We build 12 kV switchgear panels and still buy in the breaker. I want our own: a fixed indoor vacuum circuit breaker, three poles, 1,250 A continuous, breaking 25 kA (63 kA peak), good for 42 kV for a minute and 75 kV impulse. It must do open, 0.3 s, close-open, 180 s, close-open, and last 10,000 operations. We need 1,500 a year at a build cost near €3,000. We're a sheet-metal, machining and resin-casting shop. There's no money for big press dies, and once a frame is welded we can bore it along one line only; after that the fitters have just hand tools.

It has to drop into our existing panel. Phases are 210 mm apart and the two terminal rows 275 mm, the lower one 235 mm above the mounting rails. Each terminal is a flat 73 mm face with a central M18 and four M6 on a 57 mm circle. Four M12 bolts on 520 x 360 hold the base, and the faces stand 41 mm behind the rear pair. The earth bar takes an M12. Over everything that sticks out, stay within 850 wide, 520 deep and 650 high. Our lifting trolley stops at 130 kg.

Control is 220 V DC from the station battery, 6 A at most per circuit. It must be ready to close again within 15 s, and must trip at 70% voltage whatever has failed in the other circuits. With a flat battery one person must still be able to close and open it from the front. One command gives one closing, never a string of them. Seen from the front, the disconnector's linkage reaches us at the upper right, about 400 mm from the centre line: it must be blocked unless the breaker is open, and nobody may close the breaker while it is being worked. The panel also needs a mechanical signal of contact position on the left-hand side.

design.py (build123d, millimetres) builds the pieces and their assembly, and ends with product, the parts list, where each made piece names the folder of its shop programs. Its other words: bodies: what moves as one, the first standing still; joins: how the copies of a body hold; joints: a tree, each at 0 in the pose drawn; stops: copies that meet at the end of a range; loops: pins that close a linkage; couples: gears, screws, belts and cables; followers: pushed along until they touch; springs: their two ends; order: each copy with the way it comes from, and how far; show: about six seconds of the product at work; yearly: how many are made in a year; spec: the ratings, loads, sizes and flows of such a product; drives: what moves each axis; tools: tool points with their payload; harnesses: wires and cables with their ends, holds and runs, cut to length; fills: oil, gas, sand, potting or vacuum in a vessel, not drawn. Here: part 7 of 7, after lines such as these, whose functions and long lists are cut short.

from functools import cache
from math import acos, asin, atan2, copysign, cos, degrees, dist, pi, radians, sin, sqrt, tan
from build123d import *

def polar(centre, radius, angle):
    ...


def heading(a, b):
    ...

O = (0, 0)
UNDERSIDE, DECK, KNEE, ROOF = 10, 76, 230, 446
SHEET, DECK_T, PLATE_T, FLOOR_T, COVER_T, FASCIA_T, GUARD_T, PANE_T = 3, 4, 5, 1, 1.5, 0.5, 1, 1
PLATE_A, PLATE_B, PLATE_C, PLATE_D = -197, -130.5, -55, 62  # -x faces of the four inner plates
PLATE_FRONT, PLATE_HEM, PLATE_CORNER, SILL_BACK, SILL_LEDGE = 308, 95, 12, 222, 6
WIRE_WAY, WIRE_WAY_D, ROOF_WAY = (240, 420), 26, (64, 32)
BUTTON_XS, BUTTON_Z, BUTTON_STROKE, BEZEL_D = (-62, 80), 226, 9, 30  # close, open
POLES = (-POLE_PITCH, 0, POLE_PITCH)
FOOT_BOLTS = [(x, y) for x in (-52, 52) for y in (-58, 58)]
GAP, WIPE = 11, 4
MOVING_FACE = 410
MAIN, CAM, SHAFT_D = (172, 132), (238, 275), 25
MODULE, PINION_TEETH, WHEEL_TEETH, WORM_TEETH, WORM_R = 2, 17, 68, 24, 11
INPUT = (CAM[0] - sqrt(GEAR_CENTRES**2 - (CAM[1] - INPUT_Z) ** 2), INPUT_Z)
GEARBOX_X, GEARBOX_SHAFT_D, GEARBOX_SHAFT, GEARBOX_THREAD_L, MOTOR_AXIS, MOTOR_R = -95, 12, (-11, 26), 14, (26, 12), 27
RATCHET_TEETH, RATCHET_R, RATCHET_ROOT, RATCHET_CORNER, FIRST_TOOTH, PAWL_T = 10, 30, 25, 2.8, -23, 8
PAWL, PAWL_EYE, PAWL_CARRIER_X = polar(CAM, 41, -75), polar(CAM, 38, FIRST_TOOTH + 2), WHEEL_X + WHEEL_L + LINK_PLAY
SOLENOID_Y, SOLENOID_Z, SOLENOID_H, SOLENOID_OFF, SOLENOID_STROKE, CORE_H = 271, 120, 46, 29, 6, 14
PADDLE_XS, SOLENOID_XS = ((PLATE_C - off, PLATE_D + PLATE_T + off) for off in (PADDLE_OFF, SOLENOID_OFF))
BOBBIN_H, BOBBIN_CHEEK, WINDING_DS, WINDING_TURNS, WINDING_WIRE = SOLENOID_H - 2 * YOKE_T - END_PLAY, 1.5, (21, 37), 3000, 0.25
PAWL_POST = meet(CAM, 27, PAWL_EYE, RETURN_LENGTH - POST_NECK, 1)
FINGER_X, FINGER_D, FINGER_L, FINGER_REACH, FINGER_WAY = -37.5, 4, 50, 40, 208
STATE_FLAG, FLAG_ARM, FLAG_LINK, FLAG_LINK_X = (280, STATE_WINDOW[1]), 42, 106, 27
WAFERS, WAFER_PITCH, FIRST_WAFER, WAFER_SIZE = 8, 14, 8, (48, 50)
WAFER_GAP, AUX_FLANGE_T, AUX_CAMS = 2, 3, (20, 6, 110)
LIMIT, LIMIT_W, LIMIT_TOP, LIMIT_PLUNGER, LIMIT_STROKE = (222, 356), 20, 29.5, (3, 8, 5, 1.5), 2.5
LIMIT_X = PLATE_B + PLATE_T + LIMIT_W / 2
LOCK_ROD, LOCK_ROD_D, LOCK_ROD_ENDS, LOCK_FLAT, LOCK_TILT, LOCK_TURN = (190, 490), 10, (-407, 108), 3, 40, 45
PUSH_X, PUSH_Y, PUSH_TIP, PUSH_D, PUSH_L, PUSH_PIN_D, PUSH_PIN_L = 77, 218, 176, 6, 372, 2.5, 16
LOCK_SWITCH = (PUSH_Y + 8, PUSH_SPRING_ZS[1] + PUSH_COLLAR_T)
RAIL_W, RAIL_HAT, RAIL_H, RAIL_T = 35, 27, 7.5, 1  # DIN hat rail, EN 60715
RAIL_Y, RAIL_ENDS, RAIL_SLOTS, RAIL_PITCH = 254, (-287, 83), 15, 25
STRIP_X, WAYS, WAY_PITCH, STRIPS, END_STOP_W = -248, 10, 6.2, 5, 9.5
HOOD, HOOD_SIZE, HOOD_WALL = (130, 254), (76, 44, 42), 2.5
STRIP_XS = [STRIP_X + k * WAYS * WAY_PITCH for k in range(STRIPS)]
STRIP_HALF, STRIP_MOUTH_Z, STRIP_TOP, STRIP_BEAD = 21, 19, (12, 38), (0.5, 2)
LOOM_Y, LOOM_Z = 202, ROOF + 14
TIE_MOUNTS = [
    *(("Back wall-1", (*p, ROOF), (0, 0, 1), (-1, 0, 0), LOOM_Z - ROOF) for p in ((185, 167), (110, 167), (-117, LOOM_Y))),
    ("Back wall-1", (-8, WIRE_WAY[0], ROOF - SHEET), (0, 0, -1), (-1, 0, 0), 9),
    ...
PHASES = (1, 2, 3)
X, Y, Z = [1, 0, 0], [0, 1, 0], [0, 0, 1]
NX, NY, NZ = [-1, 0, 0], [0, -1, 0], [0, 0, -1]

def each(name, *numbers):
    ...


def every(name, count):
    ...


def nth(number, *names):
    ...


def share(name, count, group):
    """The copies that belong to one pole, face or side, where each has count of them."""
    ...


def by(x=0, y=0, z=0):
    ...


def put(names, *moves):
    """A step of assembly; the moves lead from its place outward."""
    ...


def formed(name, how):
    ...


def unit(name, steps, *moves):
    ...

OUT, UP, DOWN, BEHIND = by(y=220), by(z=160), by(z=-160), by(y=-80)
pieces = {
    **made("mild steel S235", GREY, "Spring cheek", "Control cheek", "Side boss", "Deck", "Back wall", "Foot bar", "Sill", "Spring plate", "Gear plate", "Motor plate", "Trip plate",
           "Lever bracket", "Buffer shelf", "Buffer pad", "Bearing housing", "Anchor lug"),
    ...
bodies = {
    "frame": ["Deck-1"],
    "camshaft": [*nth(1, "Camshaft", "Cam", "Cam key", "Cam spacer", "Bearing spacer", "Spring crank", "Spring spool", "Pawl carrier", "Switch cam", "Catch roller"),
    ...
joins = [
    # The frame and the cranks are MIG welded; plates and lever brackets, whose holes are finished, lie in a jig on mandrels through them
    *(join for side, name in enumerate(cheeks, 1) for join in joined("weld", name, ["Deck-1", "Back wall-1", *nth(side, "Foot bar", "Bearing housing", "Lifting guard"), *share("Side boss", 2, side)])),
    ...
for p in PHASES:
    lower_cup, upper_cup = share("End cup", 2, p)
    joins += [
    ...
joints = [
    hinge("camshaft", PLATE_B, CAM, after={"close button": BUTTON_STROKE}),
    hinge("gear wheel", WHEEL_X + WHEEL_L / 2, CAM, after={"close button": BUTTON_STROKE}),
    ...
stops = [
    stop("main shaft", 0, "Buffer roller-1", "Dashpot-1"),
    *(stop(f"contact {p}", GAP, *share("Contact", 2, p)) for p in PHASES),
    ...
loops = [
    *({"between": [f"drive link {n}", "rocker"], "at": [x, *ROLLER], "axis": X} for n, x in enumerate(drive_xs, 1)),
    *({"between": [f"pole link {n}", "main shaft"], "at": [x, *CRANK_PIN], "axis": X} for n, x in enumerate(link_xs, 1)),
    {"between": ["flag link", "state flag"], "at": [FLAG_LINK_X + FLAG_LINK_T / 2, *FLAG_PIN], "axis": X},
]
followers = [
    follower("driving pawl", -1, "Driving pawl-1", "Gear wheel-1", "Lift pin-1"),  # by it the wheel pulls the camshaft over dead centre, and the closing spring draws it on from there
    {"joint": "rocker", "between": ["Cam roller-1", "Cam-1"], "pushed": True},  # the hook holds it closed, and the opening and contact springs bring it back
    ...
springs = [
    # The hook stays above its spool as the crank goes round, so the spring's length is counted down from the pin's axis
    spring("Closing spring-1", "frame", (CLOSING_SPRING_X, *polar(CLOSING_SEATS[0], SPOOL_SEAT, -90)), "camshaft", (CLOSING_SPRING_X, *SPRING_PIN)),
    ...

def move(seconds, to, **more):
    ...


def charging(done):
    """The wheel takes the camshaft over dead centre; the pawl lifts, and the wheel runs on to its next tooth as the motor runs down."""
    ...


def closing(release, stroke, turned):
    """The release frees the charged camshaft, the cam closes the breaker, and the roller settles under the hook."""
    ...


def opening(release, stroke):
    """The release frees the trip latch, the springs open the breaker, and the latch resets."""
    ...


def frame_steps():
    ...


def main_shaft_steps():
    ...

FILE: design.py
def charging_steps():
    bearings = [("Camshaft housing-1", nth(3, "Bearing outer ring", "Bearing inner ring"), "Housing circlip-3"), ("One-way housing-1", nth(1, "One-way outer ring", "One-way inner ring"), "One-way circlip-1")]
    pawl = [put("Pawl pin-1"), *(put(name, by(x=40)) for name in ("Driving pawl-1", "Spring post-5", "Pawl carrier-1", "Pawl stop-1")), put("Pawl pin clip-1", by(0, *polar(O, 30, heading(CAM, PAWL)))),
            put("Spring post-6", by(0, *polar(O, 20, heading(CAM, PAWL_POST)))), put("Return spring-5", by(x=30))]
    return [
        *(step for n, (housing, *inside) in enumerate(bearings, 1) for step in unit(f"camshaft bearing {n}", [put(housing), *(put(names, by(x=-30)) for names in inside)], by(x=-8), OUT)),
        put(every("Housing screw", 6), by(x=-24), by(z=60), OUT),
        *unit("wheel", [put("Gear wheel-1"), put("Wheel bush-1", by(x=50))], by(x=8), OUT),
        *unit("pawl", pawl, by(0, *polar(O, 20, FIRST_TOOTH)), by(y=10, z=10), OUT),
        *unit("input gears", [put("Worm wheel-1"), put("Worm clutch-1", by(x=30)), put("Pinion-1", by(x=-20))], by(0, *polar(O, 8, heading(CAM, INPUT))), by(z=-24), OUT),
        *unit("worm", [put("Hand worm-1"), put("Worm block-1", by(y=-20)), put("Worm block-2", by(y=60))], by(z=-6), OUT),
        put(every("Worm block bolt", 4), by(x=16), OUT),
        *unit("motor", [put(nth(1, "Gearmotor", "Gearmotor shaft")), *unit("clutch", [put("Clutch cup-1"), put("Motor clutch-1", by(x=-20))], by(x=-30)), put("Clutch pin-1", by(y=50))], by(z=-3), OUT),
        *(put(every(name, 3), by(x=20), OUT) for name in ("Motor washer", "Motor bolt")),
        put("Input shaft-1", by(x=-91.5), OUT),
        put("Pinion pin-1", OUT),
        put("Lift pin-1", by(x=35), OUT),
        put("Bearing spacer-1", by(x=-8), OUT),
        *unit("switch cam", [put("Switch cam-1"), put("Catch stud-1", by(x=30)), put("Catch roller-1", by(x=30)), put("Catch stud clip-1", by(z=30))], OUT),
        *unit("spring crank", [put("Spring crank-1"), *(put(name, by(x=-70)) for name in nth(1, "Spring pin", "Spring spool", "Spring pin washer", "Spring pin screw"))], by(x=-8), OUT),
        put("Camshaft-1", by(x=-300)),
        put(every("Camshaft pin", 3), OUT),
        put(["Latch stud-1", "Flag stud-1", "Latch stop-1"], by(x=20), by(z=20), OUT),
        put(every("Stud nut", 2), by(x=-14), by(z=25), OUT),
        put("Charge flag-1", by(x=20), OUT),
        put("Flag stud clip-1", by(z=60), OUT),
        put(nth(1, "Limit switch", "Limit plunger"), by(x=40), OUT),
        put(share("Limit screw", 2, 1), by(x=45), OUT),
        *unit("closing latch", [put("Closing latch-1"), put("Spring post-4", by(x=20))], by(x=18), by(z=-8), OUT),
        put("Latch stud clip-1", OUT),
    ]


def solenoid_steps(n, side, paddle):
    coil = unit(f"coil {n}", [put(f"Solenoid bobbin-{n}"), formed(f"Solenoid winding-{n}", "wound")], by(x=50 * side))
    inner = [*(put(name, by(z=70)) for name in nth(n, "Solenoid core", "Plunger spring", "Solenoid plunger")), put(f"Plunger nut-{n}", by(z=-30))]
    screws = [put(copy, by(x=-12 * side), by(z=aside), OUT) for name in ("Yoke washer", "Yoke bolt") for copy, aside in zip(share(name, 2, n), (-8, 8))]
    return [*unit(f"solenoid {n}", [put(f"Solenoid yoke-{n}"), *coil, *inner], by(z=-2), OUT), *screws, put(paddle, OUT), put(share("Paddle screw", 2, n), OUT)]


def closing_release_steps():
    """The coupler hangs behind the lockout pin, and so goes in before it."""
    return [
        put("Blocking stud-1", by(x=20), OUT),
        put("Stud nut-3", by(x=-14), OUT),
        put("Half-shaft bush-2", by(x=-20), OUT),
        put("Spring post-1", by(x=-8), OUT),
        put("Closing half-shaft-1", by(x=220), OUT),
        put("Closing half-shaft clip-1", OUT),
        *solenoid_steps(1, -1, "Closing paddle-1"),
        put("Close coupler-1", OUT),
        put(["Coupler pin-1", "Spring post-7"], by(x=-14), OUT),
        put("Coupler pin clip-1", OUT),
    ]


def linkage_steps():
    rocker = [put("Rocker tube-1"), put("Rocker arm-1", by(x=-20)), put("Rocker arm-2", by(x=70)), put("Rocker bush-1", by(x=-30)), put("Rocker bush-2", by(x=30))]
    return [
        put("One-way key-1", by(x=22), OUT),
        put("Cam spacer-1", by(x=50), OUT),
        *unit("rocker", rocker, by(y=15, z=-17), by(y=50), by(z=25), OUT),
        put("Rocker pin-1", by(x=130), by(z=40), OUT),
        put("Rocker pin clip-1", by(y=20), by(x=-10), by(z=60), OUT),
        *closing_release_steps(),
        *unit("lockout link", [put("Lockout link-1"), put("Lockout pin-1", by(x=-20))], by(x=PLATE_T + 1), OUT),
        put("Cam key-1", OUT),
        put("Cam-1", by(x=18.5), by(z=30), OUT),
        put("Shaft circlip-3", by(x=8), OUT),
        *unit("cam roller", [put("Cam roller-1"), put("Needle bearing-1", by(x=-20))], by(z=-50), OUT),
        *unit("holding roller", [put("Holding roller-1"), put("Needle bearing-2", by(x=20))], by(z=-50), OUT),
        *unit("drive link", [put("Drive link-1"), put("Horn pin-1", by(x=20))], OUT),
        put("Roller pin-1", by(x=125), OUT),
        put("Roller pin clip-1", OUT),
        put(each("Link spacer", 4, 5), OUT),
        put("Link pin-7", by(x=48), OUT),
        put("Link pin clip-7", OUT),
    ]


def trip_release_steps():
    latch = [put("Crank pin-4"), *(put(name, by(x=50)) for name in nth(1, "Trip latch", "Holding hook", "Hook link", "Hook post")), put("Crank pin clip-4", by(y=30))]
    return [
        put("Blocking lever-1", by(x=30), OUT),
        put("Blocking stud clip-1", OUT),
        *unit("trip latch", latch, OUT),
        put(nth(1, "Short sleeve", "Long sleeve", "Hook buffer"), OUT),
        put(["Rocker pin-2", "Stop bar-1", "Back stop-1"], by(x=130), OUT),
        put(["Rocker pin clip-2", *every("Back stop clip", 2)], OUT),
        put("Hook spring-1", by(x=15), OUT),
        put("Trip half-shaft-1", by(x=130), OUT),
        put("Trip half-shaft clip-1", OUT),
        put("Trip finger-1", by(0, *polar(O, -80, FINGER_WAY))),
        *solenoid_steps(2, 1, "Trip paddle-1"),
    ]


def pole_steps(p):
    moving, fixed, inward = 2 * p - 1, 2 * p, 1 if p == 1 else -1
    contact = lambda n, way: [put(name, way) for name in nth(n, "Contact cup", "Contact support", "Contact")]
    fixed_end = [put(f"End cup-{fixed}"), put(f"Getter-{p}", DOWN), put(f"End shield-{fixed}", DOWN), put(f"Fixed stem-{p}", UP), *contact(fixed, DOWN)]
    bottle = [put(f"End cup-{moving}"), put(share("Guide stud", 2, p), DOWN), *(put(name, UP) for name in (f"Bellows-{p}", f"End shield-{moving}", *nth(p, "Bellows cover", "Moving stem"))), *contact(moving, UP),
              *(put(name, UP) for name in (f"Seal ring-{moving}", *nth(p, "Envelope", "Vapour shield", "Shield crown"), f"Seal ring-{fixed}")), *unit(f"fixed end {p}", fixed_end, UP)]
    rod = [put(nth(p, "Rod insert", "Rod stud")), formed(f"Insulating rod-{p}", "poured")]
    cartridge = [put(f"Rod shank-{p}"), *(put(name, UP) for name in nth(p, "Spring cup", "Contact spring", "Seat washer"))]
    below = by(z=-300)
    pole = [
        *unit(f"interrupter {p}", bottle),
        formed(f"Cushion-{p}", "poured"),
        *(put(name, UP) for name in nth(p, "Upper terminal", "Stem washer", "Stem screw")),
        put([f"Lower terminal-{p}", *share("Pole insert", 5, p)], DOWN),
        formed(f"Pole body-{p}", "poured"),
        *(put(names, below) for names in (f"Stem guide-{p}", share("Guide washer", 2, p), share("Guide screw", 2, p))),
        *unit(f"link {p}", [put(f"Flexible link-{p}"), put(f"Stud washer-{p}", by(x=60))], below),
        put(share("Foil washer", 2, p), below),
        put(share("Foil screw", 2, p), below),
        *unit(f"rod {p}", rod, below),
        *unit(f"spring cartridge {p}", cartridge, below),
        put(f"Heat sink-{p}", UP),
        put(share("Sink screw", 2, p), UP),
        put(share("Face plate", 2, p), BEHIND),
        put(share("Face screw", 4, p), BEHIND),
    ]
    lever = [put(f"Lever hub-{p}"), put(f"Pole lever-{moving}", by(x=-20)), put(f"Pole lever-{fixed}", by(x=20))]
    washers, bolts = share("Pole washer", 4, p), share("Pole bolt", 4, p)
    return [
        *unit(f"pole {p}", pole, by(z=450)),
        *(put(names[k], by(z=-27), by(y=-28 if y > 0 else 28), by(x=inward * 36 * (x * inward < 0)), DOWN) for names in (washers, bolts) for k, (x, y) in enumerate(FOOT_BOLTS)),
        put(f"Stay shims-{p}", UP),
        *(put(name, OUT) for name in nth(p, "Stay plate", "Stay washer", "Stay bolt")),
        *unit(f"pole lever {p}", lever, DOWN),
        put(share("Pole link", 2, p), DOWN),
        put(f"Link spacer-{p}", DOWN),
        put([f"Lever pivot-{p}", *each("Link pin", p, p + 3)], by(x=54 * inward), DOWN),
        put([f"Lever pivot clip-{p}", *each("Link pin clip", p, p + 3)], DOWN),
        put(f"Crank pin-{p}", by(x=-34 * inward), by(y=30, z=-40), OUT),
        put(f"Crank pin clip-{p}", by(y=10), by(z=-20), DOWN),
    ]

def fitting_steps():
    counter = [put("Counter bracket-1"), put(nth(1, "Counter", "Counter plunger"), by(z=-30)), put(every("Counter screw", 2), by(z=20))]
    board = [put("Board carrier-1"), put(every("Standoff", 4), by(x=20)), put(["Control board-1", *every("Carrier nut", 2)], by(x=-20)), put(every("Board screw", 4), by(x=-20))]
    return [
        put("Dashpot nut-1", OUT),
        put(nth(1, "Dashpot", "Dashpot rod"), by(z=70), OUT),
        put("Dashpot nut-2", by(z=50), OUT),
        put(every("Hole cover", 2), OUT),
        put(every("Anchor stud", 2), DOWN),
        put(every("Counter nut", 2), by(z=70), OUT),
        put("Spring anchor-1", by(z=60), OUT),
        put("Tension nut-3", by(x=30), OUT),
        *unit("eye bolt", [put("Eye bolt-1"), put("Counter nut-3", UP)], by(z=-60), OUT),
        put(nth(1, "Closing spring", "Opening spring"), OUT),  # hooked in slack; the tension nuts then stretch them
        put(every("Tension nut", 2), by(z=110), by(x=40), OUT),
        put(each("Return spring", 1, 2, 4, 6), OUT),
        *(put(name, by(x=aside), OUT) for name, aside in (("Return spring-3", 40), ("Latch spring-1", 25))),
        put(nth(1, "Auxiliary switch", "Auxiliary rotor"), by(x=65), OUT),
        put(every("Auxiliary bolt", 2), by(x=12), OUT),
        put("State flag-1", by(x=-27), OUT),
        put("Flag bolt-1", by(x=-25), OUT),
        put("Flag link-1", by(x=10), by(z=-20), OUT),
        put(nth(1, "Horn pin clip", "State flag clip"), by(z=-15), OUT),
        *unit("counter", counter, OUT),
        put(every("Counter bracket bolt", 2), by(x=-12), OUT),
        *unit("board", board, by(x=-2), OUT),
        put(every("Carrier screw", 2), by(x=20)),
        put("Tie mount-4", by(z=-25), OUT),
        put(each("Tie mount", 5, 6, 7), by(z=25), OUT),
        put(each("Tie mount", 8, 9), OUT),
    ]


def roof_steps():
    return [
        *(put(name, by(x=20, z=45), OUT) for name in nth(1, "Push spring", "Push collar")),
        put("Push rod-1", by(z=290)),
        put(["Push clip-1", "Push pin-2"], by(x=20), by(z=-20), OUT),
        put("Push pin-3", by(x=36), by(y=40), by(z=-12), OUT),
        put(nth(2, "Limit switch", "Limit plunger"), by(x=3), OUT),
        put(share("Limit screw", 2, 2), by(x=27), OUT),
        put("Push clip-2", by(x=20)),
        put("Push pin-1", by(x=30)),
        put([*every("Rod bracket", 2), *each("Tie mount", 1, 2, 3, 10), "Terminal rail-1"], UP),
        put(every("Bracket screw", 4) + every("Rail screw", 3), UP),
        put("Interlock rod-1", by(x=-420)),
        put(every("Rod clip", 2), UP),
        put(nth(1, "Outer paddle", "Inner paddle"), UP),
        put(every("Rod screw", 2), by(0, *polar(O, 30, LOCK_TILT + 90))),
        *(put(name, UP) for name in every("Terminal strip", STRIPS) + every("End stop", 2)),
    ]


def cover_steps():
    from_the_front = ["Fascia-1", [*every("Bezel", 2), "Crank guide-1"], every("Button spring", 2), nth(1, "Close button", "Open button")]
    cover = [put("Front cover-1"), put(every("Window pane", 3), by(y=-20)), *(put(names, by(y=40)) for names in from_the_front), put(every("Button clip", 2), by(x=-30))]
    return [
        *(put(name, UP) for name in (*every("Strip cover", STRIPS), "Cable hood-1")),
        put(every("Hood screw", 2), UP),
        put("Floor plate-1", DOWN),
        put(every("Floor screw", 4) + every("Mounting washer", 4), DOWN),
        put(every("Mounting bolt", 4), DOWN),
        put(every("Pole cap", 3), UP),
        put(every("Busbar washer", 6), BEHIND),
        *(put(every("Busbar spring washer", 12)[k::2], BEHIND) for k in (0, 1)),
        put(every("Busbar screw", 6), BEHIND),
        put("Shaft plug-1", by(x=-20)),
        *unit("cover", cover, by(y=60)),
        *(put(share(name, 2, n), way) for name in ("Cover washer", "Cover screw") for n, way in ((1, by(y=30)), (2, UP))),
    ]


# Supplies, all from the switchgear panel:
#   main circuit, 12 kV 50 Hz 1250 A: busbars on the six face plates
#   three control circuits of 220 V DC from the station battery, each from a miniature breaker of its own to a pair of ways on strip 5; they share no wire, pin or track.
#     Each passes the control board, and behind its contacts comes back to it, where a varistor lies across its winding
#     motor, 0.5 A at most, ways 5 (plus) and 6: fuse, make contact of limit switch 1, gear motor
#     closing, 2.3 A for 50 ms, the panel's command on ways 8 (plus) and 7: fuse, anti-pumping relay, make contact of limit switch 2 (interlock free),
#       break contact of limit switch 1 (spring charged), break contact of wafer 8, closing solenoid;
#       the make contact of wafer 7 picks the relay up, and it holds itself until the command ends
#     trip, 2.3 A for 50 ms, the protection relay's command on ways 10 (plus) and 9: no fuse or diode, make contact of wafer 8, trip solenoid
#   signals, 220 V 2 A: the make and break contacts of wafers 1 to 5 on ways 1 to 4 of strips 1 to 5; spring charged on ways 5 and 6 of strip 4
#   earth: the panel's earth bar on the M12 thread in the apron, and a lead on the M8 earth bolt


def control_loom():
    numbers, first = range(1, STRIPS + 1), PLATE_D + PLATE_T + FIRST_WAFER - WAFER_GAP / 2
    (y, z), (deep, high) = STATE_FLAG, WAFER_SIZE
    end = lambda on, kind, at, out, row, pitch: {"on": on, "by": kind, "at": at, "out": out, "row": row, "pitch": pitch}
    covered = lambda cover, *via: {"via": list(via), "cover": cover}
    signals = [(f"S{n}-{way}", f"{side}.{2 * n - way % 2}", f"strip {n}.{way}", 2) for n in numbers for way, side in enumerate(("make", "make", "break", "break"), 1)]
    motor, coil, relay, ways = 0.5, 2.3, 0.01, (4, 4, 4, 6, WAYS)
    controls = [
        *((net, f"strip 5.{pin + 4}", f"supplies.{pin}", motor if pin < 3 else coil) for pin, net in enumerate(("M_IN", "M_0V", "C_0V", "C_IN", "T_0V", "T+"), 1)),
        ("M+", "outputs.1", "limit.1", motor), ("M", "limit.2", "outputs.2", motor), ("M", "outputs.3", "motor.1", motor), ("M_0V", "motor.2", "outputs.4", motor),
        ("CLOSE", "outputs.8", "lock.1", coil), ("FREE", "lock.2", "limit.3", coil), ("READY", "limit.4", "enable.1", coil),
        ("C", "enable.2", "outputs.7", coil), ("C", "outputs.6", "coil 1.1", coil), ("C_0V", "coil 1.2", "outputs.5", coil),
        ("C+", "outputs.9", "pump.1", relay), ("PUMP", "pump.2", "outputs.10", relay),
        ("T+", "outputs.14", "enable.3", coil), ("T", "enable.4", "outputs.13", coil), ("T", "outputs.12", "coil 2.1", coil), ("T_0V", "coil 2.2", "outputs.11", coil),
        *((f"S4-{way}", f"limit.{way}", f"strip 4.{way}", 2) for way in (5, 6)),
    ]
    return {
        "name": "Control loom",
        "after": "End stop-2",
        "ends": {
            "make": end("Auxiliary switch-1", "ferrule", [first + STRIPS * WAFER_PITCH / 2, y - deep / 2, z + 12], NY, X, WAFER_PITCH / 2),
            "break": end("Auxiliary switch-1", "ferrule", [first + STRIPS * WAFER_PITCH / 2, y, z + high / 2], Z, X, WAFER_PITCH / 2),
            "enable": end("Auxiliary switch-1", "ferrule", [first + (WAFERS - 0.5) * WAFER_PITCH, y, z + high / 2], Z, Y, 7),
            "pump": end("Auxiliary switch-1", "ferrule", [first + (WAFERS - 1.5) * WAFER_PITCH, y, z + high / 2], Z, Y, 7),
            "supplies": {"board": "Control board-1", "ref": "J1"},
            "outputs": {"board": "Control board-1", "ref": "J2"},
            "limit": end("Limit switch-1", "ferrule", [LIMIT_X, LIMIT[0] - 20, LIMIT[1] + LIMIT_TOP], Z, Y, 7),
            "lock": end("Limit switch-2", "ferrule", [PUSH_X + LIMIT_W / 2, LOCK_SWITCH[0] + 35, LOCK_SWITCH[1] + 9], X, Y, 7),
            "motor": end("Gearmotor-1", "lead", [GEARBOX_X + MOTOR_AXIS[1], INPUT[0] + MOTOR_AXIS[0] + MOTOR_R, PLATE_HEM], Y, X, 4),
            **{f"coil {n}": end(f"Solenoid winding-{n}", "lead", [x, SOLENOID_Y + WINDING_DS[1] / 2, SOLENOID_Z + 12], Y, Z, 4) for n, x in enumerate(SOLENOID_XS, 1)},
            **{f"strip {n}": end(f"Terminal strip-{n}", "ferrule", [x + ways[n - 1] / 2 * WAY_PITCH, RAIL_Y - STRIP_HALF, ROOF + RAIL_H + STRIP_MOUTH_Z], NY, X, WAY_PITCH)
               for n, x in zip(numbers, STRIP_XS)},
        },
        "holds": {
            **{f"tie {n}": {"tie": f"Tie mount-{n}", "at": list(Vector(seat) + Vector(up) * lift), "along": list(way)} for n, (_, seat, up, way, lift) in enumerate(TIE_MOUNTS, 1)},
            **{f"branch {n}": {"at": [x + (50 if n == STRIPS else 38), LOOM_Y - 8 * (n == STRIPS), LOOM_Z], "along": NX} for n, x in zip(numbers, STRIP_XS)},
            "fork": {"at": [HOOD[0] - 12, HOOD[1], ROOF - 16], "along": [0.5, 0, 0.87]},
            "upper fork": {"at": [200, 252, 400], "along": [0.6, 0, -0.8]},
            "lower fork": {"at": [212, 262, 275], "along": [0.4, 0, -0.9]},
            "trip fork": {"at": [115, 280, 55], "along": NX},
            "motor fork": {"at": [-62, 278, 55], "along": NX},
        },
        "runs": [
            ["make", 70, "fork"],
            ["break", 51, "fork"],
            ["enable", 85, "fork"],
            ["pump", 75, "fork"],
            covered("sleeve", "fork", 150, [HOOD[0] + 40, HOOD[1], LOOM_Z], "tie 10", 74, "tie 1", 80, "tie 2", 70, "branch 5"),
            covered("spiral", "branch 5", 80, "branch 4", 64, "branch 3", 33, "tie 3", 33, "branch 2", 64, "branch 1"),
            *([f"branch {n}", 42, f"strip {n}"] for n in numbers[:-1]),
            covered("sleeve", "branch 5", 44, "strip 5"),
            covered("sleeve", "fork", 138, [PLATE_D, *WIRE_WAY], "tie 4", 143, [PLATE_C, *WIRE_WAY], "limit"),
            covered("sleeve", "fork", 95, "upper fork", 57, "tie 8", 85, "lower fork", 70, "tie 5", 120, "tie 9", 140, "tie 6", 100, "trip fork", 120, "tie 7", 80, "motor fork"),
            ["upper fork", 70, "supplies"],
            ["lower fork", 65, "outputs"],
            ["lower fork", 135, "lock"],
            ["trip fork", 105, [SOLENOID_XS[1], 300, 100], "coil 2"],
            ["motor fork", 100, [SOLENOID_XS[0], 300, 100], "coil 1"],
            ["motor fork", 60, "motor"],
        ],
        "wires": [[net, start, finish, "1 mm2 black", amps] for net, start, finish, amps in signals + controls],
    }


product = {
    "name": "Fixed indoor vacuum circuit breaker, 12 kV 1250 A",
    "yearly": 1500,
    "pieces": pieces,
    "bodies": bodies,
    "joins": joins,
    "joints": joints,
    "stops": stops,
    "loops": loops,
    "followers": followers,
    "springs": springs,
    "couples": [
        {"follows": "input shaft", "drive": "gear wheel", "ratio": -WHEEL_TEETH / PINION_TEETH, "between": ["Pinion-1", "Gear wheel-1"]},
        # The clutch's rollers grip the shaft in the driving direction only: the motor stands still while the hand crank is turned
        {"follows": "motor shaft", "drive": "input shaft", "ratio": 1, "between": ["Motor clutch-1", "Input shaft-1"], "friction": True},
        # The worm wheel drives the input shaft one way through its clutch, which has no couple
        {"follows": "worm wheel", "drive": "hand worm", "ratio": -1 / WORM_TEETH, "between": ["Worm wheel-1", "Hand worm-1"]},
    ],
    "drives": [
        # The gear wheel takes the camshaft along by ratchet and pawl, against 39 N m of the closing spring at most
        {"joint": "gear wheel", "by": ["Gearmotor-1", "Gearmotor shaft-1"], "rated": 45, "peak": 65, "speed": 30, "brake": False},
        *({"joint": name, "by": nth(n, "Solenoid winding", "Solenoid plunger"), "rated": 130, "peak": 300, "speed": 500, "brake": False} for n, name in enumerate(("closing plunger", "trip plunger"), 1)),
    ],
    "tools": [{"on": f"Contact-{2 * p - 1}", "at": [x, 0, MOVING_FACE], "payload_kg": 0} for p, x in zip(PHASES, POLES)],
    "fills": [{"in": f"Envelope-{p}", "of": "vacuum", "litres": 0.6} for p in PHASES],
    "harnesses": [control_loom()],
    "order": [*frame_steps(), *main_shaft_steps(), *charging_steps(), *linkage_steps(), *trip_release_steps(), *(step for p in PHASES for step in pole_steps(p)), *fitting_steps(), *roof_steps(), *cover_steps()],
    "show": [
        move(0.4, {"hand worm": 720, **dict.fromkeys(("gear wheel", "camshaft"), 720 / WORM_TEETH * PINION_TEETH / WHEEL_TEETH)}, steady=True),
        *charging(0),
        *closing("closing plunger", SOLENOID_STROKE, 0),
        *charging(1),
        *opening("trip plunger", SOLENOID_STROKE),
        move(0.4, {"interlock rod": LOCK_TURN}),
        move(0.4, {"interlock rod": 0}),
        *closing("close button", BUTTON_STROKE, 360),
        *opening("open button", BUTTON_STROKE),
    ],
    "spec": {
        "grams": 100000,
        "volts": 12000, "amps": 1250, "hz": 50, "ka": 25, "bil_kv": 75, "watts_lost": 190, "cooling": "AN", "ip": "IP00",  # the loss at the limit of 40 micro-ohms a pole
        "work": [{"drive": "rocker", "by": "spring", "out": "contact 2", "travel": GAP}],
        "loads": [
            *({"on": f"Contact-{2 * p}", "newtons": 2400, "way": Z} for p in PHASES),  # closed contacts
            {"on": "Face plate-4", "newtons": 500, "way": NY},  # a busbar's pull
            {"joint": "main shaft", "newton_metres": 110},
        ],
        "swap": {"pull": Z, "grip": "Spring cheek-1", "release": "bolts", "live": False, "tools": True},
        "mates": [
            ["Terminal rail-1", "DIN rail"],
            ["Terminal strip-1", "DIN foot"],
            ["Foot bar-1", "M12"],
            ["Earth weld nut-1", "M12"],
            ["Upper terminal-1", "M18"],
            ["Lower terminal-1", "M18"],
        ],
    },
}
